Our garden-tool brand wants its first robotic mulching mower, built under contract, about 20,000 a year. It's for families with lawns up to 1,500 m² inside a boundary wire. It should run an hour and a half on a charge at 18.5 V and 60 W average, cut at least 180 mm wide, let the owner set the height from 25 to 50 mm or wider, and climb 35%. Keep it under 670 x 480 x 300 mm so it fits the shelter we sell, and under 11 kg so one person can carry it. Owners must be able to change whatever cuts without tools.

It lives outdoors all season and gets hosed down, so IP25. It must meet the robot mower standard, EN 50636-2-107: it has to notice when it hits something, is lifted or tips over, it needs a big stop control on top, and cutting must end within two seconds. It should report its position over the mobile network if it's stolen. It also has to use our existing dock: 27 V, two sprung prongs 30 mm apart that press down 158 mm above the lawn, on a tongue 55 mm wide with a 6 mm slot in the middle.

We need it out of the factory at about 280 euros, so spend where the customer notices. The contractor has a press shop, CNC machining, moulding up to large presses, sheet metal, welding, a toolroom, printing for prototypes and an electronics line. Castings, forgings, rubber, foam, springs, extrusions, plating and painting come from regular suppliers.

The designer's answer:

I start with the hill. At 10 kg on 35% (19.3 degrees), gravity pulls back with 98 x 0.33 = 32 N. I add about 9 N for rolling on soft grass. On a wheel of 105 mm radius that is 41 x 0.105 = 4.3 N m, or 2.2 N m for each of two driven wheels. Four driven wheels would grip better, but they cost two more gearmotors and scrub the turf when turning. I take two driven wheels behind and two free casters in front, so the mower turns on the spot.

Rear drive can rear up on a climb. I estimate the centre of mass at about 65 mm ahead of the axle and 130 mm up, so the casters go light at 65/130 = 50%. With the 0.6 kg battery at the back, about 300 mm further aft, the centre moves back 18 mm and the limit falls to 36%, which leaves nothing. So the battery lies in the nose at x 227, and the main board takes the rear.

The cutter sits between the axles, at x 92. Each caster sweeps a circle of 66 mm about its swivel, 175 mm from the blade's axis, and that leaves 3 mm to a guard of 106 mm radius, before tolerances and the guard's play, which have still to be worked out. The blade is therefore 200 mm across.

The guard's front rim is cut back to let grass in and ends 2 mm above the cutting plane, which alone would leave the foot test to the skirts. Eleven bars, 12 mm apart, therefore reach as low as the rest of the rim, 4 mm below that plane, to keep toes out. They are moulded with the guard and stay within its radius, clear of the casters. They may hold back grass, which is to be tested along with the foot test.

**One blade, either way round**

Small pivoting blades on a disc need less power, but they blunt quickly and cut clippings once. I choose one rigid cranked blade of hardened C45, 1.9 mm thick, at 4,450 rpm, with a tip speed of 47 m/s. It is ground on all four edges, so reversing the motor brings up a fresh pair. Reversing would loosen a plain nut. Two sprung pawls on the driver disc therefore lock the hand-turned clamp nut, and pressing two pads frees it. Two pegs carry the torque, not the thread.

The motor drives directly, since a belt would add pulleys and bearings. Stopping an inertia of about 0.0005 kg m² from 466 rad/s in two seconds takes 0.0005 x 466 / 2 = 0.12 N m. The motor is rated 0.17 N m, so it brakes electrically.

For cutting height, a second motor would cost money the owner barely notices. A long screw would need many turns. Instead the blade motor stands in a cup on two 8 mm guide rods, and the cup's lugs ride on two ramps of an acetal ring. A 36-tooth pinion under the knob turns the ring's 72 teeth. The ramps rise 0.25 mm a degree, so 320 degrees of knob give 40 mm, in nine settings from 20 to 60 mm. A rubber bellows closes the gap between cup and tub.

**A hood that feels**

The mower must sense bumps and lifting. Bumper switches and sprung casters would do it with two mechanisms and contacts in the wet. I float the whole hood on four sprung mounts instead. It moves 7 mm sideways or fore and aft, and rises 8 mm. Magnets on the moving parts are read by Hall sensors through the sealed walls.

At 246 degrees a second the mower does 0.45 m/s and carries 10 x 0.45² / 2 = 1.0 J. The mounts take little of it. Head-on, the rest goes into two EPDM sleeves in the nose, which give 2.5 mm more; I estimate 400 N on each. In reverse the rear skirt's towers stop the hood without rubber, which is to be tested. The carrying grip is in the rear skirt, so picking the mower up there trips the sensors before two ribs catch the chassis.

The stop button dips 9 degrees, and its hook lets go of a sprung flap over the height knob and keys. The mower stays stopped until a key is pressed and the flap is shut.

**Keeping the hose out**

Tub and lid form one box. A foam cord of 4.6 mm is squeezed into a groove of 3 mm, 35%, by twelve screws. Each wheel shaft runs through a lip seal, the knob's shaft through an O-ring, and a membrane vent lets the box breathe. The blade motor's flange sits on an O-ring, but its shaft has only a labyrinth and the motor's own bearing against the wet, so the hose test must look there first.

The gearbox shouldn't carry the wheel alone, so a 6901 bearing sits in the axle housing, 35.5 mm inboard of the wheel's centre. The gearbox still steadies the shaft's inner end, and its life under that load is to be tested. If the whole mower lands on one wheel at 3 g, the 12 mm shaft sees 294 x 35.5 = 10,400 N mm there. Over a section modulus of 170 mm³ that is 61 MPa, or 96 MPa if the tread's outer edge lands first, against a yield of about 345 MPa for annealed 420 stainless. The 42 mm gearmotor gives 4 N m against the 2.2 N m needed. There is no friction brake: a relay shorts the windings whenever the motor supply is off.

**Twenty thousand a year**

A 60,000 euro mould spread over three years adds one euro a mower, so nearly every large piece is injection moulded. Thermoformed covers would need their bosses glued on. Tub and lid are PP-GF30 for stiffness at low cost. Hood, top panel and console covers are ASA, which stands sun without paint. Skirts are PP, since they take the knocks. Axle housings and caster forks are PA6-GF30.

The skirts' feet tuck in by up to 19 mm, which would lock a one-piece hood on its core. They are therefore separate, and so is the top panel, which covers the hood's bridge and the nose insert's screws. Stamping suits the blade, the contacts and the console's clamp plate. Only the blade hub is turned from bar.

Motors, battery, bearings, shaft seals, display and the GPS and mobile module are bought. The module sits just under the console deck, where it sees the sky. The blade motor's cables hang from two masts in a bow that takes up the 40 mm of travel. The lid's leads have loops, so the lid can lie beside the tub while still plugged in.

Assembly goes from the tub upward: rods and cam ring, wheel drives, casters, boards, gear cover, motor unit, then the finished lid. The box is turned over for bellows, guard and blade. Knob, flap, wheels and battery follow, then the hood snaps onto its mounts. The rear skirt goes on last, from below, because its ribs reach under the tub. It must also come off first for service.

**Against the brief**

- Size: about 600 x 430 x 262 mm against 670 x 480 x 300, met. Mass: about 10 kg against 11, but that is an estimate; the pieces' masses have to be added up before release.
- Cutting width 200 mm against 180, and height 20 to 60 mm against 25 to 50: met. Blade change without tools, by the hand-turned nut: met.
- Climbing 35%: torque met. Grip on wet grass and the centre of mass are to be tested.
- Run time: 104 Wh at 60 W gives 1.7 hours, but heavy grass draws far more. To be tested, with the 60 W average.
- 1,500 m²: 0.45 m/s x 0.2 m sweeps 490 m² a charge, so three charges a day pass over the area about once, at random. To be tested.
- IP25, the two-second stop, bump, lift and tilt sensing, the rest of the standard and the position report: to be tested. So are staying inside the boundary wire, by the coil board in the nose, and whether the stop button on top, 41 x 42 mm, is big enough. In hibernation the radio has no supply and can't report a theft: missed until a motion wake-up is added. Noticing a lift on climbs above 8 degrees: missed.
- Dock: contacts 30 mm apart at 158 mm, a 60 mm port for the tongue, a 4 mm fin for the slot and a step-down stage for the 27 V; met.
- 280 euros: not costed. Direct drive, hand-set height, one hood for both senses and unpainted mouldings serve it. The casters' sensors, a second mechanism after all, will add to it.

Besides the theft report, two weak spots remain, and the first must change before release. If the nose is lifted on a climb steeper than about 8 degrees, I expect the mower to rear before the hood rises, and then the tilt sensor has to stop it. That sensor must allow the climb of 19 degrees, so it acts late; the casters must sense the lift too, without false stops on bumps or on the 35% climb, which leaves little weight on them. The travel and spring force that tell a lift from these have still to be worked out, and the model doesn't yet have the casters' lift sensors. Parked on a slope, the mower is held only by gearing and shorted windings, and it may creep. On 35% each wheel must hold 32 x 0.105 / 2 = 1.7 N m; if the gearing's friction doesn't, the motors need a brake, which has to be settled before release.

design.py (build123d, millimetres) builds the pieces and their assembly, and ends with product, the parts list, where each made piece names the folder of its shop programs. Its other words: bodies: what moves as one, the first standing still; joins: how the copies of a body hold; joints: a tree, each at 0 in the pose drawn; after: joints that move first; holds_by: the pair that keeps a setting, or hand, or load; stops: copies that meet at the end of a range; loops: pins that close a linkage; couples: gears, screws, belts and cables; followers: pushed along until they touch; rolls: how it runs on the floor; springs: their two ends; cables: drawn only; order: each copy with the way it comes from, and how far; show: about six seconds of the product at work; along: threaded on before the wire is fixed; flexes: a piece that bends as the hinge; slings: cloth or cord fast to two bodies; yearly: how many are made in a year; spec: the ratings, loads, sizes and flows of such a product; drives: what moves each axis. Part 1 of 4:

FILE: design.py
"""Robotic mulching mower, about 600 x 430 x 260 and 10 kg: a sealed chassis on two driven wheels and two casters, one rigid blade, a floating hood.
x forward, y to the left, z up; the origin lies on the lawn under the drive axle."""
import math
from functools import cache
from itertools import accumulate

from build123d import *


def both(places):
    """The places on the left side, and their mirror images."""
    return [(p[0], side * p[1], *p[2:]) for p in places for side in SIDES]


def polar(r, angle, x=0.0, y=0.0):
    return x + r * math.cos(math.radians(angle)), y + r * math.sin(math.radians(angle))


def whole(half):
    """The closed outline of which the left half is given, from the front to the rear."""
    return [*half, *((x, -y) for x, y in reversed(half))]


def oblong(x0, x1, half, y=0.0):
    return [(x1, y + half), (x0, y + half), (x0, y - half), (x1, y - half)]


DRAFT = math.tan(math.radians(1))
LEAN = math.tan(math.radians(0.6))  # draft of bosses, ribs and bores
SIDES = (-1, 1)
UP = Vector(0, 0, 1)

# Thread-forming screws: thread, pilot hole, clearance hole, boss
BIG, BIG_PILOT, BIG_CLEAR, BIG_BOSS = 4.2, 3.35, 4.6, 8.6
SMALL, SMALL_PILOT, SMALL_CLEAR, SMALL_BOSS = 2.9, 2.3, 3.3, 6.4

# ---- Skin. One row a station, from the tail along the left side to the nose
SKIN = 3
HEM, REBATE = 6, 2  # the hood reaches down into the skirts; the top panel lies in a rebate
ARCH_R, ARCH_Z = 123.5, 94.5
HOOD_LINES = [  # skirt top, waist, shoulder, border of the top panel, inner edge of the deck under it
    ((-213, 0, 114), (-201, 0, 166), (-188, 0, 213), (-168, 0, 223), (-161, 0)),
    ((-212, 56, 115), (-200, 54, 166), (-187, 52, 213), (-167, 43, 223), (-160, 41)),
    ((-207, 112, 119), (-196, 108, 166), (-184, 103, 212), (-159, 78, 225), (-152, 72)),
    ((-193, 160, 129), (-186, 156, 166), (-177, 148, 210), (-145, 100, 228), (-138, 87)),
    ((-172, 191, 144), (-169, 188, 166), (-163, 177, 207), (-130, 116, 230), (-123, 93)),
    ((-153, 202, 149), (-151, 199, 166), (-145, 186, 209), (-112, 131, 231), (-106, 98)),
    ((-117, 208, 148), (-116, 205, 163), (-108, 189, 217), (-86, 141, 232), (-82, 102)),
    ((-50, 210, 135), (-50, 207, 158), (-45, 190, 226), (-40, 149, 237), (-40, 113)),
    ((0, 211, 128), (0, 208, 154), (0, 190, 229), (5, 152, 241), (5, 116)),
    ((40, 211, 124), (40, 208, 151), (30, 190, 229), (48, 152, 239), (48, 116)),
    ((70, 211, 121), (70, 208, 149), (52, 190, 221), (72, 153, 236), (72, 118)),
    ((123, 209, 116), (120, 206, 145), (115, 190, 190), (122, 159, 213), (122, 120)),
    ((175, 202, 108), (172, 199, 141), (170, 189, 161), (168, 165, 190), (166, 112)),
    ((197, 198, 105), (195, 195, 139), (194, 187, 148), (186, 164, 185), (184, 108)),
    ((234, 192, 99), (232, 189, 135), (230, 182, 137), (222, 156, 179), (215, 94)),
    ((286, 180, 94), (284, 176, 130), (280, 168, 132), (272, 143, 171), (250, 68)),
    ((330, 162, 91), (327, 158, 129), (321, 150, 130), (308, 127, 165), (280, 60)),
    ((360, 126, 90), (356, 124, 128), (347, 117, 129), (332, 103, 160), (306, 56)),
    ((374, 64, 90), (369, 63, 128), (359, 61, 129), (347, 58, 157), (330, 38)),
    ((378, 0, 90), (373, 0, 128), (363, 0, 129), (351, 0, 156), (339, 0)),
]
WAIST_STEP = [0] * 8 + [1] * 6 + [0] * 6  # the crease along the flank, at each station: from the wheel arch to the nose's ledge
HORN = 4  # the station at which the top panel begins
PANEL_LINES = [  # brow, foot of the centre field, crest round the console, lip of the opening
    ((-130, 108), (-130, 101), (-130, 94), (-130, 85, 231)),
    ((-109, 117), (-109, 106), (-109, 96), (-109, 84, 236)),
    ((-84, 123), (-83, 108), (-83, 97), (-83, 84, 238)),
    ((-40, 129), (-40, 110), (-42, 96), (-42, 82, 241)),
    ((5, 131), (2, 110), (-6, 89), (-8, 77, 245)),
    ((47, 131), (42, 108), (23, 78), (19, 68, 247)),
    ((72, 131), (67, 105), (40, 70), (36, 60, 247)),
    ((120, 132), (112, 96), (59, 59), (54, 50, 247)),
    ((165, 134), (155, 85), (74, 49), (67.5, 41, 247)),
    ((183, 134), (172, 80), (80, 44), (73, 37, 247)),
    ((219, 130), (201, 71), (88, 36), (80, 30.5, 247)),
    ((267, 121), (235, 58), (96, 27), (86.5, 23, 247)),
    ((302, 111), (256, 46), (100, 20), (90, 17, 247)),
    ((325, 94), (268, 33), (103, 13), (92, 11.5, 247)),
    ((339, 54), (275, 17), (104.5, 7), (93.5, 6, 247)),
    ((344, 0), (277, 0), (105, 0), (94, 0, 247)),
]
SPINE = [(-130, 242), (-109, 255), (-75, 261), (-41, 266), (-7, 267.5), (26, 267.5), (49, 265.5), (72, 262), (95, 257), (130, 247.5), (165, 237.5), (205, 225.5), (270, 206.5), (305, 197), (350, 185)]
CROWN, FIELD_RISE = 0.0009, 1.5  # the top falls by CROWN y^2 from its spine; the centre field stands proud
BADGE_X, BADGE_D, BADGE_RISE = 219, 68, 3
SKIRT_PROUD = 4
FRONT_SKIRT = (10, [(50, 1, -2, 45), (50, 1, -2, 45), (50, 1, -2, 45), (64, 1.5, -4, 45), (68, 2, -6, 45), (69, 2.5, -8, 46), (71, 2.5, -14, 46), (73, 3, -18, 47), (75, 3, -19, 47), (75, 3, -19, 47)])
REAR_SKIRT = (0, [(94, 3, -16, 58), (94, 3, -16, 58), (91, 2.5, -14, 58), (87, 2, -10, 57), (83, 1.5, -6, 57), (61, 1, -3, 56), (58, 1, -2, 53), (57, 1, -2, 52)])  # first station; height and stand-off of the step, stand-off and height of the foot
SKIRT_RETURN, TOWER_PAD, TOWER_TIP = 6, 12, 7
NOSE_OPENING = [(44, 138), (69, 159), (100, 160), (99, 177)]  # half of it: y, z
PANEL_NOTCH = [(101, 143), NOSE_OPENING[-1]]  # the top panel drops over the insert
NOSE_BACK, PANEL_NOSE = 318, 345.6
PORT_W, PORT_Z, PORT_H = 60, 157.5, 26

INSERT_WALL, INSERT_BACK, INSERT_BOW = 2.5, 340, 19  # its back bows rearward by so much at the ends
NOSE_RAKE = [(136, 359), (179, 345)]  # z, x of the nose's skin in the middle

# Fixings of the hood
FRONT_TOWERS, REAR_TOWERS = [(142, 191, 146), (336, 92, 134)], [(-180, 82, 188), (-141, 186, 180)]  # x, y, height of the joint
PANEL_SCREWS = [(-90, 113, 232), (-30, 126, 239), (30, 126, 239), (222, 118, 179)]
WELL_X, WELL_Y, WELL_Z = 279, 84, 187  # the two screws that show in the top panel
INSERT_SCREW = (311, 84, 169)
LINER_Y, LINER_TOP, LINER_WALL = 153, 229, 2.5
LINER = [(118, 158), (96, 205), (42, LINER_TOP)]  # half of its outline: x, z
BRIDGE_X, BRIDGE_W, BRIDGE_TOP, BRIDGE_FOOT = 124, 24, 243, (128, 210.5)
MOUNTS = [(-150, 122), (186, 131)]
BALL_Z, BALL_D, SOCKET_D, SOCKET_LOW, SOCKET_TOP = 189, 11, 16, 184, 196.5
FLOAT, LIFT = 7, 8
BUMP_Z, BUMP_D = 208, 14
BUFFER, BUFFER_Z, BUFFER_GIVE = (26, 6, 15), 104, 2.5  # outside, wall, length: at full speed the two rubber sleeves take 0.9 J with 400 N each
GRIP, GRIP_DEEP, GRIP_FLOOR = oblong(-186, -164, 58), 18, oblong(-192.5, -151, 94)  # the carrying grip belongs to the hood, so that lifting there trips the rear sensors
CATCH_X = -153  # after 8 of lift the rear skirt's ribs, which reach so far, carry the chassis

# ---- Chassis
WALL = 3.2
COVE, SMALL_COVE, ROOT = WALL / 2, 1.2, 1  # radius of the inside corners of tub and lid, of the thinner mouldings, and at the roots of ribs
TUB_HALF, TUB_R = 131, 14
TUB = whole([(310, 66), (276, 114), (150, 114), (110, TUB_HALF), (-117, TUB_HALF), (-135, 117)])
FLOOR, NOSE_FLOOR, STEP_X, RIM = 77, 98, 178, 144
GROOVE_W, GROOVE_DEEP, GROOVE_R, FLANGE = 4.6, 3, 0.6, 7.6
LID_TOP, LID_EDGE = RIM + WALL, 14.5
LID_SCREWS = both([(-145, 72), (-62, 141), (62, 141), (156, 124), (250, 124), (320, 42)])
FRAME_HALF, FRAME_LOW = 7, 135.5
FRAMES = [(FRONT_TOWERS[1][0] - FLOAT - BUFFER[0] / 2, FRONT_TOWERS[1][1], BUFFER_Z - 3), (REAR_TOWERS[0][0] + FLOAT + 7.9, REAR_TOWERS[0][1], FRAME_LOW)]  # face, y, lower edge: a bump ends on these
SUMP, SUMP_R, SUMP_LOW = oblong(-132.4, -25.3, 77.2), 6.2, 54  # the main board lies in it
# The battery lies in the nose, under a hatch in the lid: its weight keeps the casters down on a slope of 40%
BATTERY, BATTERY_X, BATTERY_Z, BATTERY_SOCKET = (72, 100, 45), 227.5, NOSE_FLOOR + WALL + 2.5, (6, 35.5)  # the socket's depth and height
CRADLE, CRADLE_TOP = oblong(BATTERY_X - BATTERY[0] / 2, BATTERY_X + BATTERY[0] / 2, BATTERY[1] / 2), 118
HATCH, HATCH_R, HATCH_TOP, HATCH_SCREWS = oblong(176, 266, 70), 3, BATTERY_Z + BATTERY[2], both([(196, 80.5), (246, 80.5)])  # 20 for the fingers on each side of the pack
GASKET, FOAM_T, FOAM_GAP, PAD, COVER_T = (-0.6, 5.6), 5, 3.3, (30, 60), 3.5
COVER_Z, FOAM_Z = HATCH_TOP + FOAM_GAP, HATCH_TOP - (FOAM_T - FOAM_GAP) / 2
COVER_RIBS, COVER_RIB_T, COVER_RIB_RUN = [(186, 72), (208, 72), (230, 72), (252, 56)], 2, 16  # x and half length; their ends run down under the hood
COVER_RIB_HIGH, COVER_RIB_LOW, COVER_SPINE = 16, 4, 10  # heights of the ribs' middles and ends, and of the spine that crosses them
BOARD_T, BOARD_HOLE = 1.6, 3.2
MAIN_BOARD, MAIN_BOARD_Z = (-128, -30, 72), 68  # rear edge, front edge, half width
MAIN_SCREWS = both([(-112, 44), (-46, 44)])
COIL_BOARD, COIL_BOARD_Z = (282, 26, 128), 112  # x, width, length
COIL_SCREWS = both([(282, 32)])
SENSOR_BOARD, SENSOR_SCREW, HALL_X, SENSOR_DROP, BOARD_PILOT = (28, 14), -9, 11.5, 6.5, 8.5
LIFT_SENSORS = [(-116.6, 108.3, 112, 158), (191.6, 95.4, 112, 105)]  # x, y, z and heading of the left ones: their tips lie at the wall, 24.5 from the magnets' axes
GUSSETS, HARNESS_Y, HARNESS_Z = (-40, 40), 88, 133
LID_CLIPS, LID_LANE, PAIR_D = (-60, 20, 100, 180, 260), 98, 2  # they hold the charging pair under the lid
SEAL_H, SEAL_Z = 4.6, RIM - GROOVE_DEEP / 2
# Sockets on the boards: x, y
MAIN_PLUGS = {"battery": (-92, 0), "thermistor": (-100, 2), "charge": (-64, 63), "left wheel": (-36, 58), "right wheel": (-36, -58), "blade": (-70, -63), "blade sensors": (-101, 65), "coils": (-83, 65), "radio": (-100, -65),
              "console": (-122, 24), "left lift": (-118, 65), "right lift": (-118, -65)}
COIL_PLUGS = {"main": (275, 0), "left lift": (275, 19), "right lift": (275, -19)}
KEY_PLUGS = {"main": (-104, 24), "display": (-104, 4), "bump": (-104, -9), "stop": (-104, -21), "flap": (-104, -33), "rain": (-104, 42)}
SENSOR_PLUG = (1, 0)
CONTACT_X, CONTACT_Y, CONTACT_W, CONTACT_T = 288, 15, 12, 1.2  # rigid: the dock's prongs are sprung
CONTACT_RUN = [(9, 60), (8, -60), (19, -30), (5, 0)]  # each flat, and the bend that follows it
CONTACT_TAIL, CONTACT_R, CONTACT_HOLE = 7, 2.5, 3.2
CONTACT_SLEEVE, SLEEVE_RING, SLEEVE_SEAL = (CONTACT_HOLE, 5, WALL), (5, 1.5), 8.6  # the screw clamps contact, brass sleeve and tag, and no plastic

# ---- Drive wheels
AXLE_Z, WHEEL_Y, WHEEL_HALF = 105, 186, 20
SPIKE_R, TREAD_R, RIM_R, SIDEWALL_R, SPIKES, SPIKE_PHASE = 105, 98, 94, 84.5, 18, 15  # spikes in each of two rows
COVER_R, DISH_R, COVER_WALL, COVER_SEAT, DISH_Z, COVER_CREST = 71.5, 55, 2.2, 14, 14.6, 19.2
RELIEF = [[(13, 60), (18, 36), (20, 12), (11, -11), (-6, -20), (-36, -19), (-59, -11)], [(-59, 7), (-36, 8), (-17, 18), (-8.5, 38), (-7.5, 60)]]
WEB_LOW, WEB_TOP, HOOK_X, HOOK_Y, HOOK_W = 3.2, 6.2, 50, 28, 10
MOTOR_Y, MOTOR_PCD, MOTOR_PILOT, MOTOR_D, GEARBOX_L, MOTOR_L = 145, 36, 25, 42, 48, 59
SHAFT_D, SHAFT_FLAT, SHAFT_RAMP, SHAFT_L = 12, 10.5, (17, 20), 44  # the flat runs out in a ramp that passes the seal's lip
HOUSING_SCREWS, HOUSING_T, PORT_R = [(x, z) for x in (-31, 31) for z in (-15, 15)], 3.5, 23

# ---- Casters
SEAT_608, SEAT_6901 = 21.91 / 2, 23.91 / 2  # moulded 0.09 tight; shoulders and spacers hold each bearing both ways
CASTER_X, CASTER_Y, TRAIL, CASTER_R, CASTER_HALF = 243, 89, 25, 41, 14
CASTER_RIM_R, CASTER_HUB, TYRE_GROOVES = 32, 13, 40
FORK_GAP, FORK_LEG, FORK_CROWN = 15.5, 4, 87.5  # half the gap; the crown's underside
STEM_BEARINGS, TOWER_TOP = (101, 120), 133
SPACER, SPACER_WEB, FORK_SPACER = (8.2, 12, 12), 6.25, (8.2, 12, 6)  # a web centres the sleeve between two bearings; the short ones are pressed into the fork's legs
STEM_WEB = STEM_BEARINGS[1] - SPACER[2] / 2
CASTER_PIN, FORK_BORE, PIN_HEAD, STEM_TAP, CLIP_GROOVE = 8, 7.94, (13, 2.6), 10.5, (7, 0.95)

# ---- Mowing unit and cutting height
BLADE_X, CUT, CUT_RANGE = 92, 35, (20, 60)
BLADE_R, BLADE_T, BLADE_W, PADDLE_W, PADDLE_L, BEVEL = 100, 1.9, 40, 52, 36, 25
CRANK_AT, CRANK_ANGLE, CRANK_FLAT, CRANK_R = 38, 25, 12, 4
CRANK_RISE = CRANK_FLAT * math.sin(math.radians(CRANK_ANGLE)) + (2 * CRANK_R + BLADE_T) * (1 - math.cos(math.radians(CRANK_ANGLE)))
BLADE_SEAT = CUT + CRANK_RISE  # underside of the blade's middle
PEG_X, PEG_D = 15, 6
DISC_R, DISC_T, ARM_R, ARM_T, ARM_ANGLES, PAWL_W, PAWL_BITE = 30, 3, 22.6, 2, (35, 96), 4.2, 1.4
NUT_R, NOTCHES = 26.5, 18
DISC_LOW = BLADE_SEAT + BLADE_T
HUB_AF, HUB_LOW, HUB_L, HUB_BORE, HUB_STUD, HUB_PIN_Z, HUB_PIN = 15.875, DISC_LOW + DISC_T, 19, 13, 16, 11, (4, 16)
SPINDLE_D, STUD_D, RELIEF_D, RELIEF_W, BLADE_BORE, PEG_HOLE, PADDLE_TAPER, EDGE_LAND = 10, 8, 6.2, 2.5, 10, 6.3, 7, 0.2
HUB_PILOT = (BLADE_BORE - 0.06, DISC_T + BLADE_T - 0.3)  # it leaves room for the coat in the blade's bore, and centres the blade within 0.03
SHIELD_R, SHIELD_LOW, SHIELD_TOP, SHIELD_WALL, SHIELD_MOUTH = 106, 31, 50, 2.5, (56, 37)  # the rim is cut back ahead of this x, to this z
SHIELD_BARS, SHIELD_BAR_W = range(-45, 46, 9), 4  # headings and width of the bars that keep toes out of the mouth
CUP_LOW, CUP_TOP, CUP_R, CUP_WALL, CUP_FLOOR = 64, 170, 36, 2.8, 3.5
BELLOWS_T, BEAD_H, BEAD_GAP, BEADS, FOLD_R = 1, 1.6, 1.2, (30, 56.5), 44.5
BLADE_MOTOR_D, BLADE_MOTOR_L, BLADE_PCD, BLADE_PILOT, MOTOR_PEG = 60, 64, 44, 22, 3
MOTOR_SLEEVE, SHIELD_POST, HEAD_ROOM = (4.2, 6, CUP_FLOOR + BEAD_GAP + SHIELD_WALL), 9.4, 8.4
SEAT_Z, SEAT_R, WELL_R, WELL_TOP, FOLD_Z = 86, 69, 54, 122, 98
CLAMP_SCREWS = [polar(62, 22.5 + 45 * k) for k in range(8)]
ROD_Y, ROD_D, ROD_L, ROD_LOW, ROD_POST, EAR_L = 47, 8, 80, 121.5, 134, 21
RAMP_R, RAMP_WALL, RAMP_Z, RAMP_RISE, LUG_R = 55.3, 3.6, 156, 0.25, 2  # RAMP_RISE: mm a degree
MODULE, RING_TEETH, PINION_TEETH, GEAR_LOW, GEAR_TOP, BACKLASH = 2, 72, 36, 129, 137, 0.35
KNOB_X = BLADE_X - MODULE * (RING_TEETH + PINION_TEETH) / 2
RING_RANGE = [(h - CUT) / RAMP_RISE for h in CUT_RANGE]
KNOB_RANGE = [-a * RING_TEETH / PINION_TEETH for a in reversed(RING_RANGE)]
GUARD_Z, GUARD_T, GUARD_GAP, GUARD_SCREWS = GEAR_TOP + 0.4, 2.5, 1.5, both([(51, 72), (139, 68)])
MAST_R, MAST_ANGLE, MAST_Z, BLADE_CABLE = 69, 160, 203, 5
JOURNAL_R, SQUARE, NOTCH_H, KNOB_SOCKET, GATE_ROOM = 6.5, oblong(-4.5, 4.5, 4.5), 2.6, 6.8, 0.6
KNOB_R, KNOB_H, CLICKS, POINTER, POINTER_HALF, DETENT_R, DETENT_BALL = 23, 14, 9, 200, 8, 21.3, 5
DRUM_R, DRUM_TOP = 62.5, 205

# ---- Console: its widths, and all that the flap and the top panel hide
TOWER, TOWER_R, DECK = whole([(84, 22), (62, 58), (20, 76), (-110, 76), (-131, 56)]), 12, 228
DOME = [(-152, 38, 232.5), (-147, 50, 239.5), (-140, 58, 242.5), (-125, 66, 245.5), (-100, 72, 248.5), (-50, 74, 252), (0, 68, 254), (28, 57, 253.5), (50, 46, 251), (68, 35, 247), (79, 26, 241), (86, 16, 233)]  # x, half width, top
DOME_WALL = 2.5
HINGE_X, HINGE_Z, HINGE_Y, FLAP_FRONT, FLAP_OPEN = -104, 240.3, 14, 27, 85
HUMP_REAR, COWL_FRONT = DOME[0][0] + 0.1, DOME[-1][0] - 0.1
HUMP_FRONT, HUMP_SCREWS, COWL_SCREWS, RAIN = HINGE_X - 9.6, both([(-120, 34)]), both([(43, 32)]), both([(-120, 9)])
RAIN_Z, VENT, VENT_D = 243.5, (-108, 98), 6
BUTTON, BUTTON_TOP, BUTTON_DIP = whole([(72, 11), (62, 21), (31, 21)]), (257, 253), 9
PIVOT_X, PIVOT_Z, PIVOT_Y, EAR_Y, PIN_D = 29, 233.5, 14, 18.4, 3  # the pivot lies under the hook, so that the flap can't lever it open
LATCH_Z, LATCH_GAP, STOP_SPRING_X, STOP_MAGNET_X, MAGNET = 246.4, 0.5, 49.5, 62.5, (10, 4)
FLAP_MAGNET, KNUCKLE_Y, KNUCKLE_T, FLAP_PIN_L = (10, -48, DECK + 1.5), 18.5, 4, 20
FLAP_WIRE, FLAP_COIL_R, FLAP_COILS, FLAP_PITCH, FLAP_LEGS = 1, 2.5, 17.25, 1.05, (11, 14)
FLAP_COIL_HALF = FLAP_COILS * FLAP_PITCH / 2
LCD_X, LCD_HOLES, LCD_VIEW, LCD_FRONT = -62, (31, 75), (17, 62), 7.6
KEY_X, KEYS, KEY_D, SWITCH_H, KEY_GAP = -91, [14 * k for k in range(-2, 3)], 8, 5, 0.5
MAT_T, MAT_BEAD, MAT_SQUEEZE, MAT_HALF, WINDOW = 1, 1, 0.5, 34.8, (24, 69, 1.5)
KEY_BOARD, KEY_SCREWS = (-108, -81.5, 48), both([(-93, 42)])
UNDER_DECK = DECK - WALL
PLATE, PLATE_T, PLATE_SCREWS, NUB_HOLE = (-108.5, -42, MAT_HALF), 1.52, both([(-104, 24), (-78, 24), (-46.5, 24)]), 7
PLATE_TOP = UNDER_DECK - WINDOW[2] - MAT_T - MAT_BEAD + MAT_SQUEEZE
KEY_BOARD_TOP, LCD_Z = PLATE_TOP - 6.8, PLATE_TOP - 2 - LCD_FRONT  # switches and display stand clear of the plate
HANGING_SENSORS = [(x - HALL_X, y, UNDER_DECK - SENSOR_DROP, 0) for x, y in ((STOP_MAGNET_X, 0), FLAP_MAGNET[:2])]
BUMP_SENSOR = (BRIDGE_X - 3 - HALL_X, 0, DRUM_TOP - WALL - SENSOR_DROP, 0)
RADIO, RADIO_AT, RADIO_PITCH, RADIO_SOCKET = (60, 40), (-10, 48.5, UNDER_DECK - 7), 50, (-18, -7.6)  # under the deck, where it sees the sky
RADIO_SCREWS = [(RADIO_AT[0] + u * RADIO_PITCH / 2, RADIO_AT[1]) for u in SIDES]
SCREW_RING, SCREW_SEAL, SEALED_BOSS = (3, 1.5), (6.6, 1.17), 8.6  # the O-ring round a screw, and the recess in which it is squeezed by a fifth

# ---- Hood mounts
PLUNGER_LOW, PLUNGER_D, SWAY_LOW, SWAY_L, SWAY_OD, SWAY_WIRE = 117, 8, LID_TOP + 3, 27, 15.6, 2.2
BUSH_LOW, BUSH_BORE = PLUNGER_LOW + LIFT, (PLUNGER_D + 0.03, PLUNGER_D + 0.45)  # drafted like the stem, with 0.25 of play at the top and 0.4 below
SWAY_Z, SWAY_GRIP = SWAY_LOW + SWAY_L / 2, SWAY_OD / 2 - SWAY_WIRE + 0.15
SWAY = math.degrees(math.asin(FLOAT / (BALL_Z - SWAY_Z)))
LIFT_OD, LIFT_WIRE, LIFT_MAGNET = 17.6, 0.9, (5, 20, 5)


# ---- Plain drafted bodies
def post(x, y, root, tip, d, lean=LEAN):
    """A boss or core pin along z: d across at its tip, and wider toward its root."""
    way, length = math.copysign(1, root - tip), abs(root - tip)
    place = Plane((x, y, tip), z_dir=(0, 0, way))
    return Solid.make_cone(d / 2, d / 2 + lean * length, length, place) if lean else Solid.make_cylinder(d / 2, length, place)


def bore(x, y, z0, z1, d):
    return post(x, y, z0, z1, d, 0)


def pilot(x, y, mouth, end, d):
    """A cored hole, d across at its mouth."""
    return post(x, y, mouth, end, d - 2 * LEAN * abs(end - mouth))


def cross_pin(x, z, y0, y1, d):
    return Solid.make_cylinder(d / 2, y1 - y0, Plane((x, y0, z), z_dir=(0, 1, 0)))


def block(x0, x1, y0, y1, z0, z1):
    return Solid.make_box(abs(x1 - x0), abs(y1 - y0), abs(z1 - z0), Plane((min(x0, x1), min(y0, y1), min(z0, z1))))


def rib(a, b, root, tip, t, lean=LEAN):
    """A drafted rib from a to b in plan, t thick at its tip; tip may be a pair of heights, at a and at b."""
    a, b, tips = Vector(*a), Vector(*b), tip if isinstance(tip, tuple) else (tip, tip)
    along = (b - a).normalized()
    across = UP.cross(along)

    def end(at, way, z):
        spread = lean * abs(root - z)
        foot = at + along * way * spread + UP * root
        return Wire.make_polygon([foot - across * (t / 2 + spread), foot + across * (t / 2 + spread), at + UP * z + across * t / 2, at + UP * z - across * t / 2])
    return Solid.make_loft([end(a, -1, tips[0]), end(b, 1, tips[1])], ruled=True)


def turned(profile, x=0.0, y=0.0):
    """The body of revolution of (r, z) points about an upright axis; a third number is that corner's radius."""
    face = Face(Wire.make_polygon([(x + r, y, z) for r, z, *_ in profile]))
    for r, z, radius in (point for point in profile if len(point) > 2):
        face = face.fillet_2d(radius, face.vertices().sort_by_distance((x + r, y, z))[:1])
    return Solid.revolve(face, 360, Axis((x, y, 0), (0, 0, 1)))


def inside_corners(body, longer=0.0, where=lambda point: True):
    """The edges, longer than so much and with their middle in such a place, at which two faces of a body meet in a notch."""
    def notch(edge, faces):
        at = edge @ 0.5
        m, n = (face.normal_at(at) for face in (faces[0], faces[-1]))
        return m.get_angle(n) > 25 and body.is_inside(at + (m - n) * 0.05)
    sides = {}
    for face in body.faces():
        for edge in face.edges():
            sides.setdefault(edge, []).append(face)
    return ShapeList(edge for edge, faces in sides.items() if edge.length > longer and where(edge @ 0.5) and notch(edge, faces))


def flanks(builder):
    """The roots of the ribs that were added last, without the short edges across their tips."""
    return builder.edges(Select.NEW).filter_by(lambda edge: edge.length > WALL)


def boss_roots(body, places, near, far):
    """The inside corners that run round bosses at these places, between two radii."""
    return inside_corners(body, where=lambda p: any(near < math.hypot(p.X - x, p.Y - y) < far for x, y, *_ in places))


def edges_at(edges, z):
    """Those that lie level at this height."""
    return ShapeList(edge for edge in edges if all(abs((edge @ t).Z - z) < 0.01 for t in (0, 0.5, 1)))


def eased(body, z, radius):
    """The body with its edges at this height rounded."""
    return body.fillet(radius, edges_at(body.edges(), z))


def grown(points, by):
    """A counter-clockwise polygon with each side moved outward."""
    out = []
    for a, p, b in zip([points[-1], *points], points, [*points[1:], points[0]]):
        m, n = ((Vector(*v) - Vector(*u)).normalized().cross(UP) for u, v in ((a, p), (p, b)))
        out.append(Vector(*p) + (m + n) * (by / (1 + m.dot(n))))
    return out


def outline(points, radius, by, z):
    """That polygon at height z, with concentric round corners."""
    corners, arcs = [p + UP * z for p in grown(points, by)], []
    for a, p, b in zip([corners[-1], *corners], corners, [*corners[1:], corners[0]]):
        u, v = (a - p).normalized(), (b - p).normalized()
        r, half = radius + (by if v.cross(u).Z > 0 else -by), math.acos(u.dot(v)) / 2
        arcs.append((p + u * (r / math.tan(half)), p + (u + v).normalized() * (r / math.sin(half) - r), p + v * (r / math.tan(half))))
    return Wire([e for arc, after in zip(arcs, [*arcs[1:], arcs[0]]) for e in (Edge.make_three_point_arc(*arc), Edge.make_line(arc[2], after[0]))])


def stepped(points, radius, *levels):
    """A body on a rounded outline, through (stand-off, z) levels."""
    return Solid.make_loft([outline(points, radius, by, z) for by, z in levels], ruled=True)


def sector(r0, r1, a0, a1, z0, z1, x=0.0):
    """Part of a ring about an upright axis, between two angles."""
    face = Face(Wire.make_polygon([(*polar(r, a0, x), z) for r, z in ((r0, z0), (r1, z0), (r1, z1), (r0, z1))]))
    return Solid.revolve(face, a1 - a0, Axis((x, 0, 0), (0, 0, 1)))


def hexagon(flats, root, tip, lean=0.0):
    ring = lambda z, across: Wire.make_polygon([(*polar(across / math.sqrt(3), 30 + 60 * k), z) for k in range(6)])
    return Solid.make_loft([ring(root, flats + 2 * lean * abs(tip - root)), ring(tip, flats)], ruled=True)


def prism(points, plane, start, end):
    return Solid.extrude(Face(Wire.make_polygon([plane.from_local_coords((u, v, start)) for u, v in points])), plane.z_dir * (end - start))


def pin_hole(x, z, side, y0, y1, d, mouth):
    """A hole across the mower from y0 out to y1, with a lead-in at the face y = mouth; beyond that it is wider."""
    return Pos(x, 0, z) * Rot(-side * 90, 0, 0) * turned([(0, y0), (d / 2, y0), (d / 2, mouth - 0.7), (d / 2 + 0.6, mouth + 0.1), (d / 2 + 0.6, y1), (0, y1)])


def cable_clip(x, y, z, heading, root, d, count=1):
    """A rib from the height root, into whose notch so many cables snap side by side at z; its lips overhang by 0.2."""
    way, w, r = math.copysign(1, z - root), count * d / 2 + 0.15, d / 2 + 0.1
    half = [(w - 0.05, -r), (w, 0.4 * r), (w - 0.2, r + 0.2), (w + 0.8, r + 4)]
    notch = prism([(u, way * v) for u, v in (*half, *((-u, v) for u, v in reversed(half)))], Plane((x, y, z), x_dir=(*polar(1, heading + 90), 0), z_dir=(*polar(1, heading), 0)), -3, 3)
    return rib(polar(w + 3, heading + 90, x, y), polar(w + 3, heading - 90, x, y), root, z + way * (r + 2), 2) - notch


# ---- Sculpted shells: lines run round the left half, strips of skin span them, and the right half is their mirror image
STATIONS = [0, *accumulate(math.dist(a[0][:2], b[0][:2]) for a, b in zip(HOOD_LINES, HOOD_LINES[1:]))]


def through(knots, values, t, calm=True, ends=(None, None)):
    """The value at t of a cubic through the values; a calm one never overshoots them."""
    rates = [(b - a) / (v - u) for a, b, u, v in zip(values, values[1:], knots, knots[1:])]
    spans = [v - u for u, v in zip(knots, knots[1:])]
    inner = [(2 * p * q / (p + q) if p * q > 0 else 0) if calm else (p * k + q * h) / (h + k) for p, q, h, k in zip(rates, rates[1:], spans, spans[1:])]
    slopes = [rates[0] if ends[0] is None else ends[0], *inner, rates[-1] if ends[1] is None else ends[1]]
    i = max([0, *(k for k in range(len(spans)) if knots[k] <= t)])
    s, h = (t - knots[i]) / spans[i], spans[i]
    return (1 + 2 * s) * (1 - s) ** 2 * values[i] + s * (1 - s) ** 2 * h * slopes[i] + s * s * (3 - 2 * s) * values[i + 1] + s * s * (s - 1) * h * slopes[i + 1]


def samples(first, count):
    knots = STATIONS[first:first + count]
    return [u + (v - u) * k / n for u, v in zip(knots, knots[1:]) for n in [max(2, round((v - u) / 18))] for k in range(n)] + [knots[-1]]


def faired(rows, first=0):
    """Points along the smooth line through one column of a table of stations."""
    knots, level = STATIONS[first:first + len(rows)], tuple(0 if p[1] == 0 else None for p in (rows[0], rows[-1]))
    column = lambda k: [p[k] if k < len(p) else 0 for p in rows]
    return [Vector(through(knots, column(0), t, False, level), through(knots, column(1), t, False), through(knots, column(2), t, True, level)) for t in samples(first, len(rows))]


def heading(line, i):
    if abs(line[i].Y) < 1e-6:
        return Vector(0, 1 if i == 0 else -1, 0)
    return (line[min(i + 1, len(line) - 1)] - line[max(i - 1, 0)]).normalized()


def moved(line, out=0.0, up=0.0):
    """The line, moved outward in plan and upward."""
    return [p + UP.cross(heading(line, i)).normalized() * out + UP * up for i, p in enumerate(line)]


def behind(lines, depth):
    """The lines that lie a wall's depth behind these, mitred at each crease."""
    out = []
    for k, line in enumerate(lines):
        out.append([])
        for i, p in enumerate(line):
            ways = [lines[j + 1][i] - lines[j][i] for j in (k - 1, k) if 0 <= j < len(lines) - 1]
            m, n = (heading(line, i).cross(w).normalized() for w in (ways[0], ways[-1]))
            out[-1].append(p + (m + n) * (depth / (1 + m.dot(n))))
    return out


def between(a, b, share=0.5):
    return [p + (q - p) * share for p, q in zip(a, b)]


def blend(before, crease, after, reach):
    """Three lines that round a crease."""
    a, b = ([p + (q - p) * min(reach / (q - p).length, 0.35) for p, q in zip(crease, other)] for other in (before, after))
    return a, between(between(a, b), crease), b


def shell_of(section, knots):
    """The solid whose cross-section runs round these lines. A line is joined straight to the next; a tuple of lines is one curved strip."""
    section = [s if isinstance(s, tuple) else (s,) for s in section]
    cut = {i: section[0][0][i].X for i in (0, -1) if abs(section[0][0][i].Y) > 1e-6}  # an open end is cut square

    def curve(line):
        line = list(line)
        for i, x in cut.items():
            line[i] = Vector(x, line[i].Y, line[i].Z)
        ways = [(line[j] - line[i]) / (knots[j] - knots[i]) for i, j in ((0, 1), (-1, -2))]
        return Edge.make_spline(line, [w if i in cut else Vector(0, w.Y, 0) for i, w in zip((0, -1), ways)], parameters=knots, scale=False)
    curves = [[curve(line) for line in s] for s in section]
    faces = [Shell.make_loft([Wire(c) for c in s]).face() for s in curves if len(s) > 1]
    faces += [Face.make_surface_from_curves(a[-1], b[0]) for a, b in zip(curves, [*curves[1:], curves[0]])]
    for x in cut.values():
        rim = [e for f in faces for e in f.edges() if all(abs(v.X - x) < 1e-4 for v in e.vertices())]
        faces.append(Face(Wire.combine(rim, tol=1e-4)[0]))
    return Solid(Shell([*faces, *(f.mirror(Plane.XZ) for f in faces)])).fix()


def on_level(line, z):
    return [Vector(p.X, p.Y, z) for p in line]


def top(x, y):
    """Height of the top panel."""
    return through(*zip(*SPINE), x) - CROWN * y * y


def arch(more=0.0):
    return cross_pin(0, ARCH_Z, -320, 320, 2 * (ARCH_R + more))


def nose_opening(more=0.0, back=NOSE_BACK, half=NOSE_OPENING):
    return prism([tuple(p)[:2] for p in grown([*half, *((-y, z) for y, z in reversed(half))], more)], Plane.YZ, back, 460)


# ---- Hood
@cache
def hood_lines():
    """Outer and inner lines of the hood, from its hem to the deck's inner edge."""
    base, waist, shoulder, border, edge = (faired(column) for column in zip(*HOOD_LINES))
    hem, rim, seat = moved(base, 0.15, -HEM), moved(border, 0.5), moved(border, 0.35, -REBATE - 0.1)
    edge = [Vector(p.X, p.Y, s.Z) for p, s in zip(edge, seat)]
    inner = behind([hem, base, waist, shoulder, rim], SKIN)
    corner = [a + (b - a) * ((s.Z - SKIN - a.Z) / (b.Z - a.Z)) for a, b, s in zip(inner[3], inner[4], seat)]
    return (hem, base, waist, shoulder, rim, seat, edge), (moved(hem, -SKIN), *inner[1:4], corner, moved(edge, 0, -SKIN))


@cache
def under_hood():
    """All that lies under the middle of the hood's wall: bosses end there."""
    (hem, base, waist, shoulder, _, seat, edge), inner = hood_lines()
    middle = [between(a, b) for a, b in zip((base, waist, shoulder, seat, edge), inner[1:])]
    foot, lip = moved(hem, -SKIN / 2, 0.3), moved(middle[-1], -3)
    return shell_of([on_level(moved(hem, 36), 50), moved(hem, 25, 0.3), foot, *middle[:-1], lip, sill := moved(lip, -1.5, -12), on_level(moved(sill, -2.5), 50)], samples(0, len(HOOD_LINES)))


def bridge(rise, fall, half=BRIDGE_W / 2):
    """The arch that ties the hood's decks together under the top panel, between two heights off its back."""
    y, z = BRIDGE_FOOT
    back = [(-y, z), (-y + 14, z + 2), (-70, BRIDGE_TOP - 11), (-16, BRIDGE_TOP), (16, BRIDGE_TOP), (70, BRIDGE_TOP - 11), (y - 14, z + 2), (y, z)]
    tilt = lambda u, dx: -0.5 * dx * min(max((abs(u) - 16) / (y - 30), 0), 1)  # its feet lie in the sloping decks
    rim = lambda dx: Wire.make_polygon([(BRIDGE_X + dx, u, v + up + tilt(u, dx)) for up, row in ((rise, back), (fall, back[::-1])) for u, v in row])
    return Solid.make_loft([rim(-half), rim(half)], ruled=True)


def mount_dome(x, y, by):
    """The room for a front socket, and under it for the swaying head, grown by so much."""
    r = SOCKET_D / 2 + by
    return turned([(0, SOCKET_LOW - 16), (r + 3.9, SOCKET_LOW - 16), (r + 3.7, SOCKET_LOW - 1.4 + by * 0.6), (r + 0.13, SOCKET_LOW + 0.6 + by * 0.6), (r, SOCKET_TOP + by), (0, SOCKET_TOP + by)], x, y)


def make_hood():
    (hem, base, waist, shoulder, rim, seat, edge), inner = hood_lines()
    rear, front = MOUNTS
    steps = [through(STATIONS, WAIST_STEP, t) for t in samples(0, len(HOOD_LINES))]
    crease = [[p + (q - p) * step for p, q, step in zip(line, moved(line, out), steps)] for line, out in zip(blend(base, waist, shoulder, 1.5), (0.5, 0.5, -0.6))]
    coves = [blend(inner[k + 1], inner[k], inner[k - 1], 2) for k in (4, 3, 2)]  # behind border, shoulder and waist
    with BuildPart() as hood:
        add(shell_of([hem, base, *crease, blend(waist, shoulder, rim, 4), rim, seat, edge, inner[-1], *coves, *inner[1::-1]], samples(0, len(HOOD_LINES))))
        add([arch(), nose_opening()], mode=Mode.SUBTRACT)
        # Bosses for the skirts and sleeves for the rear mounts hang from the wall
        hanging = [post(x, y, 235, z, BIG_BOSS - 1.4) - pilot(x, y, z - 1, 236, BIG_PILOT) for x, y, z in both(FRONT_TOWERS + REAR_TOWERS)]
        hanging += [post(x, y, 235, SOCKET_LOW, SOCKET_D + 4.4) - post(x, y, SOCKET_TOP, 236, SOCKET_D - 3) for x, y in both([rear])]
        # Pads for the top panel and liners, posts for the front screws, domes for the front mounts, bridge and bump post
        add([*Compound(hanging).intersect(under_hood()).solids(), bridge(0, -SKIN), post(BRIDGE_X, 0, BRIDGE_TOP - 1, BUMP_Z, BUMP_D),
             *(post(x, y, z, LINER_TOP if abs(x) < LINER[-1][0] else z - 6.5, BIG_BOSS, 0.011) for x, y, z in both(PANEL_SCREWS)),
             *(post(x, y, z - low, z, d) for x, y, z, low, d in both([(WELL_X, WELL_Y, WELL_Z, 25, BIG_BOSS - 0.6), (*INSERT_SCREW, 12, SMALL_BOSS)])),
             *(s for x, y in both([front]) for s in (mount_dome(x, y, 2.6) - under_hood()).solids())])
        add([*(post(x, y, SOCKET_LOW - 1, SOCKET_TOP, SOCKET_D) for x, y in both([rear])), *(mount_dome(x, y, 0) for x, y in both([front])),
             *(bore(x, y, z - 12, z + 1, SMALL_CLEAR) for x, y, z in both(PANEL_SCREWS)),
             *(pilot(x, y, z + 0.1, z - deep, d) for x, y, z, deep, d in both([(WELL_X, WELL_Y, WELL_Z, 22, BIG_PILOT), (*INSERT_SCREW, 10, SMALL_PILOT)])),
             turned([(0, BUMP_Z - 1), (5.1, BUMP_Z - 1), (5.04, BUMP_Z + 4), (4.5, BUMP_Z + 4), (4.2, BRIDGE_TOP - SKIN), (0, BRIDGE_TOP - SKIN)], BRIDGE_X)], mode=Mode.SUBTRACT)
        fillet(boss_roots(hood.part, both(MOUNTS), SOCKET_D / 2 + 2, SOCKET_D) + boss_roots(hood.part, [(BRIDGE_X, 0)], BUMP_D / 2, BUMP_D), ROOT)  # where a knock is taken
    return hood.part


@cache
def panel_lines():
    """Outer and inner lines of the top panel, from its border to the lip of the console's opening."""
    border = faired([row[3] for row in HOOD_LINES])[-len(samples(HORN, len(PANEL_LINES))):]
    brow, foot, crest, lip = (faired(column, HORN) for column in zip(*PANEL_LINES))
    lay = lambda line, rise=0.0: [Vector(p.X, p.Y, top(p.X, p.Y) + rise * min(max(p.X / 120, 0), 1)) for p in line]
    step = [p + (q - p) * min(5 / (q - p).length, 0.3) for p, q in zip(foot, crest)]
    outer = [border, lay(brow), lay(between(brow, foot)), lay(foot), *(lay(between(step, crest, s), FIELD_RISE) for s in (0, 0.5, 1)), lip]
    inner = behind(outer, SKIN)
    return outer, [moved(border, -SKIN, -REBATE), *inner[1:-1], moved(lip, SKIN, -REBATE)]


@cache
def under_panel(past=0.0):
    """All that lies under the middle of the top panel's wall, and so far past its horns."""
    outer, inner = panel_lines()
    lines = [moved(outer[0], 8, -1), *(between(a, b) for a, b in zip(outer, inner)), moved(outer[-1], -4, -1)]
    lines = [on_level(moved(lines[0], 6), 140), *lines, on_level(moved(lines[-1], -6), 140)]
    knots = samples(HORN, len(PANEL_LINES))
    if past:
        lines, knots = [[line[0] - Vector(past, 0, 0), *line] for line in lines], [knots[0] - past, *knots]
    return shell_of(lines, knots)


def badge(wall):
    """The raised disc on the centre field, or the hollow under it."""
    slope = (top(BADGE_X + 30, 0) - top(BADGE_X - 30, 0)) / 60
    face = Plane((BADGE_X, 0, top(BADGE_X, 0) + FIELD_RISE + BADGE_RISE - wall), z_dir=(-slope, 0, 1))
    return Solid.make_cone(BADGE_D / 2 - wall - 1, BADGE_D / 2 - wall + 7, 12, Plane(face.origin, z_dir=-face.z_dir))


def make_top_panel():
    (border, brow, crown, foot, step, field, crest, lip), inner = panel_lines()
    brow_blend, crest_blend = blend(border, brow, crown, 8), blend(field, crest, lip, 4)
    cove = blend(inner[-1], inner[-2], inner[-3], 2)  # behind the crest
    with BuildPart() as panel:
        add(shell_of([moved(border, 0.03, -REBATE), border, brow_blend, (between(brow_blend[2], crown, 0.1), crown, foot), (step, field, between(crest_blend[0], field, 0.1)), *crest_blend, lip,
                      moved(lip, -0.03, -REBATE), inner[-1], cove, *reversed(inner[2:-2]), *blend(inner[2], inner[1], inner[0], 6), inner[0]], samples(HORN, len(PANEL_LINES))))
        # Screw bosses and the wells of the two front screws
        hanging = [post(x, y, 275, z, SMALL_BOSS) - pilot(x, y, z - 1, z + 30, SMALL_PILOT) for x, y, z in both(PANEL_SCREWS)]
        hanging += [post(x, y, 215, WELL_Z, 15) for x, y in both([(WELL_X, WELL_Y)])]
        add([*(badge(0) - under_panel()).solids(), *Compound(hanging).intersect(under_panel()).solids()])
        add([nose_opening(half=PANEL_NOTCH), block(PANEL_NOSE, 360, -60, 60, 170, 190), badge(SKIN),
             *(turned([(0, WELL_Z - 1), (BIG_CLEAR / 2, WELL_Z - 1), (BIG_CLEAR / 2, WELL_Z + 3), (5, WELL_Z + 3), (5.6, 215), (0, 215)], x, y) for x, y in both([(WELL_X, WELL_Y)]))], mode=Mode.SUBTRACT)
    return panel.part


@cache
def skirt_lines(front):
    """Outer and inner lines of a skirt, from the return under its foot to its top."""
    first, rows = FRONT_SKIRT if front else REAR_SKIRT
    knots, hood = samples(first, len(rows)), hood_lines()[0][1]
    start = samples(0, len(HOOD_LINES)).index(knots[0])
    base, normal = hood[start:start + len(knots)], [q - p for p, q in zip(hood, moved(hood, 1))][start:]
    step_z, step_out, foot_out, foot_z = ([through(STATIONS[first:first + len(rows)], column, t) for t in knots] for column in zip(*rows))
    line = lambda outs, heights: [Vector(p.X, p.Y, z) + n * out for p, n, out, z in zip(base, normal, outs, heights)]
    even = lambda out, up: line([out] * len(base), [p.Z + up for p in base])
    more = lambda values, by: [v + by for v in values]
    outer = [line(more(foot_out, -SKIRT_RETURN), foot_z), line(foot_out, foot_z), line(more(step_out, -2), more(step_z, -1.5)), line(step_out, step_z), even(SKIRT_PROUD, -3), even(2, 0)]
    inner = [line(more(foot_out, -SKIRT_RETURN), more(foot_z, SKIN)), line(more(foot_out, -SKIN), more(foot_z, SKIN)), line(more(step_out, -2 - SKIN), more(step_z, 0.5)),
             line(more(step_out, -3.2), more(step_z, 2.5)), even(0.45, -HEM - 1), even(0.6, 0)]
    return outer, inner, knots


@cache
def outside_skirt(front):
    """All that lies outward of the middle of a skirt's wall, and under its return."""
    outer, inner, knots = skirt_lines(front)
    middle = [between(a, b) for a, b in zip(outer[1:4], inner[1:4])]
    bead, edge = moved(outer[4], -1.7, -0.2), moved(outer[0], -0.2, 1.5)
    return shell_of([on_level(moved(edge, -3), 10), edge, *middle, bead, moved(outer[4], 12, -0.2), on_level(moved(outer[4], 28), 10)], knots)


def nearest(line, x, y):
    """The point of a line, or of its mirror image, that lies nearest in plan."""
    p = min((a + (b - a) * k / 20 for a, b in zip(line, line[1:]) for k in range(20)), key=lambda p: math.dist((x, abs(y)), (p.X, p.Y)))
    return Vector(p.X, math.copysign(p.Y, y), p.Z)


def skirt_towers(front):
    """x, y, top and foot of each screw tower."""
    return [(x, y, z, round(nearest(skirt_lines(front)[0][1], x, y).Z) + 0.6) for x, y, z in both(FRONT_TOWERS if front else REAR_TOWERS)]


def tower_pad(front, x, y, *levels):
    """The floor between a screw tower and the skirt's return, through (stand-off, z) levels."""
    reach = nearest(skirt_lines(front)[0][1], x, y) - Vector(x, y)
    place = Pos(x, y) * Rot(0, 0, math.degrees(math.atan2(reach.Y, reach.X)))
    return place * stepped(oblong(-TOWER_PAD, math.hypot(reach.X, reach.Y) - 3, TOWER_PAD), 2, *levels)


def tower_rib(front, x, y, low):
    """It ties a tower to the wall under the hood's hem; in the nose it climbs at 45 degrees to the buffer."""
    end = nearest(skirt_lines(front)[0][4], x, y)
    slope, z = float(x > NOSE_BACK), end.Z - HEM + 1
    return rib((x, y), (end.X, end.Y), low + 1, (z + slope * (math.dist((x, y), (end.X, end.Y)) - 9), z - slope * 9), 1.6, 0.009) - outside_skirt(front)


def grip(by, low):
    """The room for the fingers, grown by so much."""
    return stepped(GRIP, 6, (by + 0.35, low - 1 + by * 0.8), (by, low + GRIP_DEEP + by))


def skirt(front):
    outer, inner, knots = skirt_lines(front)
    towers = skirt_towers(front)
    with BuildPart() as band:
        add(shell_of([outer[0], *blend(*outer[:3], 1.5)[::2], *outer[2:4], moved(outer[4], -0.04, -2.2), *outer[4:], *reversed(inner)], knots))
        # Screw towers, each on a floor that joins the return and with a rib to the wall
        for x, y, z, low in towers:
            levels = (0, low), (-0.1, low + 2)
            floor = tower_pad(front, x, y, *levels) if front or abs(y) > GRIP_FLOOR[0][1] else stepped(GRIP_FLOOR, 2, *levels)
            add([floor, post(x, y, low + 1, z, 2 * TOWER_TIP, DRAFT), tower_rib(front, x, y, low)])
        if not front:  # the grip, and the ribs that catch under the tub's rear frames
            low = towers[0][3]
            add([grip(2.5, low), *(rib((x, y), (CATCH_X, y), low + 1, FRAME_LOW - LIFT, 2, 0.009) for x, y, _, _ in towers[:2])])
            add(grip(0, low), mode=Mode.SUBTRACT)
        add([arch(), *(turned([(0, 30), (4.7 + DRAFT * (z - 33), 30), (4.7, z - 3), (BIG_CLEAR / 2, z - 3), (BIG_CLEAR / 2, z + 1), (0, z + 1)], x, y) for x, y, z, _ in towers)], mode=Mode.SUBTRACT)
    return band.part


def make_front_skirt():
    return skirt(True)

def make_rear_skirt():
    return skirt(False)


def make_bump_buffer():
    """Drawn free: it is stretched over a screw tower in the nose"""
    return coil(*BUFFER)


def before_nose(x_low, x_high):
    """All that lies ahead of a surface which bows like the nose, and passes these x at the bottom and top of the nose opening."""
    def rim(x, z):
        bow = Edge.make_three_point_arc((x - INSERT_BOW * 1.21, -110, z), (x, 0, z), (x - INSERT_BOW * 1.21, 110, z))
        return Wire([bow, *Wire.make_polygon([bow @ 1, (420, 110, z), (420, -110, z), bow @ 0], close=False).edges()])
    (z0, _), (z1, _) = NOSE_RAKE
    return Solid.make_loft([rim(x_low, z0), rim(x_high, z1)], ruled=True)


def make_nose_insert():
    edge, face = [*NOSE_OPENING, *((-y, z) for y, z in reversed(NOSE_OPENING))], Plane.YZ
    tube = lambda points, *levels: Solid.make_loft([Wire.make_polygon([face.from_local_coords((p.X, p.Y, x)) for p in grown(points, by)]) for by, x in levels], ruled=True)
    port = [(PORT_W / 2, PORT_Z - PORT_H / 2), (PORT_W / 2, PORT_Z + PORT_H / 2), (-PORT_W / 2, PORT_Z + PORT_H / 2), (-PORT_W / 2, PORT_Z - PORT_H / 2)]
    x, y, z = INSERT_SCREW
    with BuildPart() as insert:
        add(tube(edge, (-0.2, NOSE_BACK), (-0.7, 362)))
        add(before_nose(INSERT_BACK, INSERT_BACK), mode=Mode.INTERSECT)
        add(tube(edge, (-0.7 - INSERT_WALL, NOSE_BACK), (-0.2 - INSERT_WALL, 362)) & before_nose(INSERT_BACK + INSERT_WALL, INSERT_BACK + INSERT_WALL), mode=Mode.SUBTRACT)
        fillet(inside_corners(insert.part).filter_by(lambda corner: abs((corner % 0.5).X) < 0.9), SMALL_COVE)  # round the floor of the recess
        add(before_nose(*(x for _, x in NOSE_RAKE)), mode=Mode.SUBTRACT)
        add(tube(port, (1.7, INSERT_BACK - 5), (1.9, INSERT_BACK), (1.7, INSERT_BACK + 6)))  # the dock's tongue enters here
        add(tube(port, (-0.2, INSERT_BACK - 7), (0.2, INSERT_BACK + 7)), mode=Mode.SUBTRACT)
        for side in SIDES:  # slotted tabs
            add(tube([(side * y + u, z + v) for u, v in ((5.5, 0.15), (5.5, 2.35), (-5.5, 2.35), (-5.5, 0.15))], (0.02, x - 5), (0.2, x + 18)) - before_nose(INSERT_BACK + 1, INSERT_BACK + 1))
            add([bore(x, side * y, z - 1, z + 4, SMALL_CLEAR), block(x - 6, x, side * y - SMALL_CLEAR / 2, side * y + SMALL_CLEAR / 2, z - 1, z + 4)], mode=Mode.SUBTRACT)
    return insert.part


def make_arch_liner():
    """The grey wall behind the left wheel; its show face lies on y = 0."""
    edge = [*LINER, *((-x, z) for x, z in reversed(LINER))]
    rim = lambda by, y: Wire.make_polygon([(p.X, y, p.Y) for p in grown(edge, by)])
    reach, half = LINER_Y - PANEL_SCREWS[1][1], LINER[-1][0] - 3
    with BuildPart() as liner:
        add(Solid.make_loft([rim(0, 0), rim(-0.1, -8)], ruled=True))
        add(Solid.make_loft([rim(-LINER_WALL, -LINER_WALL), rim(0.1 - LINER_WALL, -9)], ruled=True), mode=Mode.SUBTRACT)
        with BuildSketch(Plane.XZ.offset(1)):  # the flange that the panel's screws hold
            with Locations((0, LINER_TOP - 1.45)):
                Rectangle(2 * half, 3.4)
        extrude(amount=reach + 5, taper=0.55)
        for x, _, _ in PANEL_SCREWS[1:3]:
            add([bore(x, -reach, LINER_TOP - 5, LINER_TOP + 1, SMALL_CLEAR), block(x - SMALL_CLEAR / 2, x + SMALL_CLEAR / 2, -reach, -reach - 8, LINER_TOP - 5, LINER_TOP + 1)], mode=Mode.SUBTRACT)
    return liner.part


# ---- Chassis
@cache
def tub_body(inset):
    """The tub's outside with the sump, or what lies so far within it."""
    lean = DRAFT * (RIM - FLOOR)
    body = stepped(TUB, TUB_R, (-inset - lean, FLOOR - 1), (-inset, RIM + (inset > 0)))
    x, floor, nose_floor = STEP_X - inset * 0.6, FLOOR + inset, NOSE_FLOOR + inset
    under = prism([(-160, FLOOR - 5), (-160, floor), (x, floor), (x + 12, nose_floor), (340, nose_floor), (340, FLOOR - 5)], Plane.XZ, -200, 200)
    for z, radius in ((floor, 3 * WALL - inset), (nose_floor, COVE + inset)):
        under = under.fillet(radius, edges_at(under.edges(), z).filter_by(Axis.Y).filter_by_position(Axis.X, x - 1, x + 13))
    body -= under
    soles = [face for face in body.faces() if face.normal_at().Z < -0.2]
    body = body.fillet(COVE + WALL - inset, [edge for face in soles for edge in face.edges() if sum(edge in other.edges() for other in soles) == 1]) + sump(inset)
    return body.fillet(COVE + inset, inside_corners(body))


def well(by):
    """The room under the tub in which the bellows rolls, grown by so much. The bellows' seat and the cam ring's stay flat to their edges."""
    root = [(SEAT_R + 2 * WALL + by, FLOOR - 1 + by * 0.6), (SEAT_R + 2 * WALL + by, FLOOR + by), (SEAT_R + 0.2 + by, FLOOR + by, COVE + (WALL - by) / 2)]
    seat = [(SEAT_R + by, SEAT_Z + by, COVE + by / 2), (WELL_R + 0.5 + by, SEAT_Z + by, 0.5 + (COVE - 0.5) * by / WALL)]
    return turned([(0, root[0][1]), *root, *seat, (WELL_R + by, WELL_TOP - WALL + by, COVE - by / 3), (0, WELL_TOP - WALL + by)], BLADE_X)


def sump(inset):
    return eased(stepped(SUMP, SUMP_R, (-inset, SUMP_LOW + inset), (0.4 - inset, FLOOR + 5 + inset)), SUMP_LOW + inset, COVE + WALL - inset)


def frame(x, y, low):
    """A frame on the tub's outside, with its face at x."""
    way = math.copysign(1, x)
    ends = [(x - way * 1.5, y + side * FRAME_HALF) for side in SIDES]
    body = rib((ends[0][0], ends[0][1] - 2), (ends[1][0], ends[1][1] + 2), RIM, low, 2.8) + [rib((x - way * 38, v), (u, v), RIM, max(low, NOSE_FLOOR + WALL + COVE) + 0.5, 2.4) for u, v in ends]
    return body.fillet(SMALL_COVE, inside_corners(body, longer=5).filter_by_position(Axis.Y, y - FRAME_HALF, y + FRAME_HALF))


def sensor_places():
    return [(x, side * y, z, side * heading) for x, y, z, heading in LIFT_SENSORS for side in SIDES]


def sensor_seat(x, y, z, heading, root):
    """Boss and fence for a sensor board that lies on z, and the boss's hole."""
    way, screw = math.copysign(1, z - root), polar(SENSOR_SCREW, heading, x, y)
    back = polar(-SENSOR_BOARD[0] / 2 - 1.2, heading, x, y)
    return [post(*screw, root, z, SMALL_BOSS), rib(screw, back, root, z - way, 1.8), rib(polar(5, heading + 90, *back), polar(5, heading - 90, *back), root, z + way * 2, 1.8)], pilot(*screw, z + way, z - way * BOARD_PILOT, SMALL_PILOT)


def motor_port(side):
    """The flange on the tub's side that takes an axle housing: its bosses, the webs between them, and its holes."""
    at = Plane((0, side * MOTOR_Y, AXLE_Z), x_dir=(1, 0, 0), z_dir=(0, side, 0))
    root = TUB_HALF - 3.3 - MOTOR_Y
    bosses = [post(0, 0, root, 0, 2 * PORT_R + 7), *(post(x, z, root, 0, BIG_BOSS) for x, z in HOUSING_SCREWS)]
    webs = [rib((x * 0.7, z * 0.7), (x, z), root, -1, 2.4) for x, z in HOUSING_SCREWS]
    holes = [pilot(0, 0, 0.1, root - 1.6, 2 * PORT_R), *(pilot(x, z, 0.1, root + 2.5, BIG_PILOT) for x, z in HOUSING_SCREWS)]
    return [[at * s for s in solids] for solids in (bosses, webs, holes)]
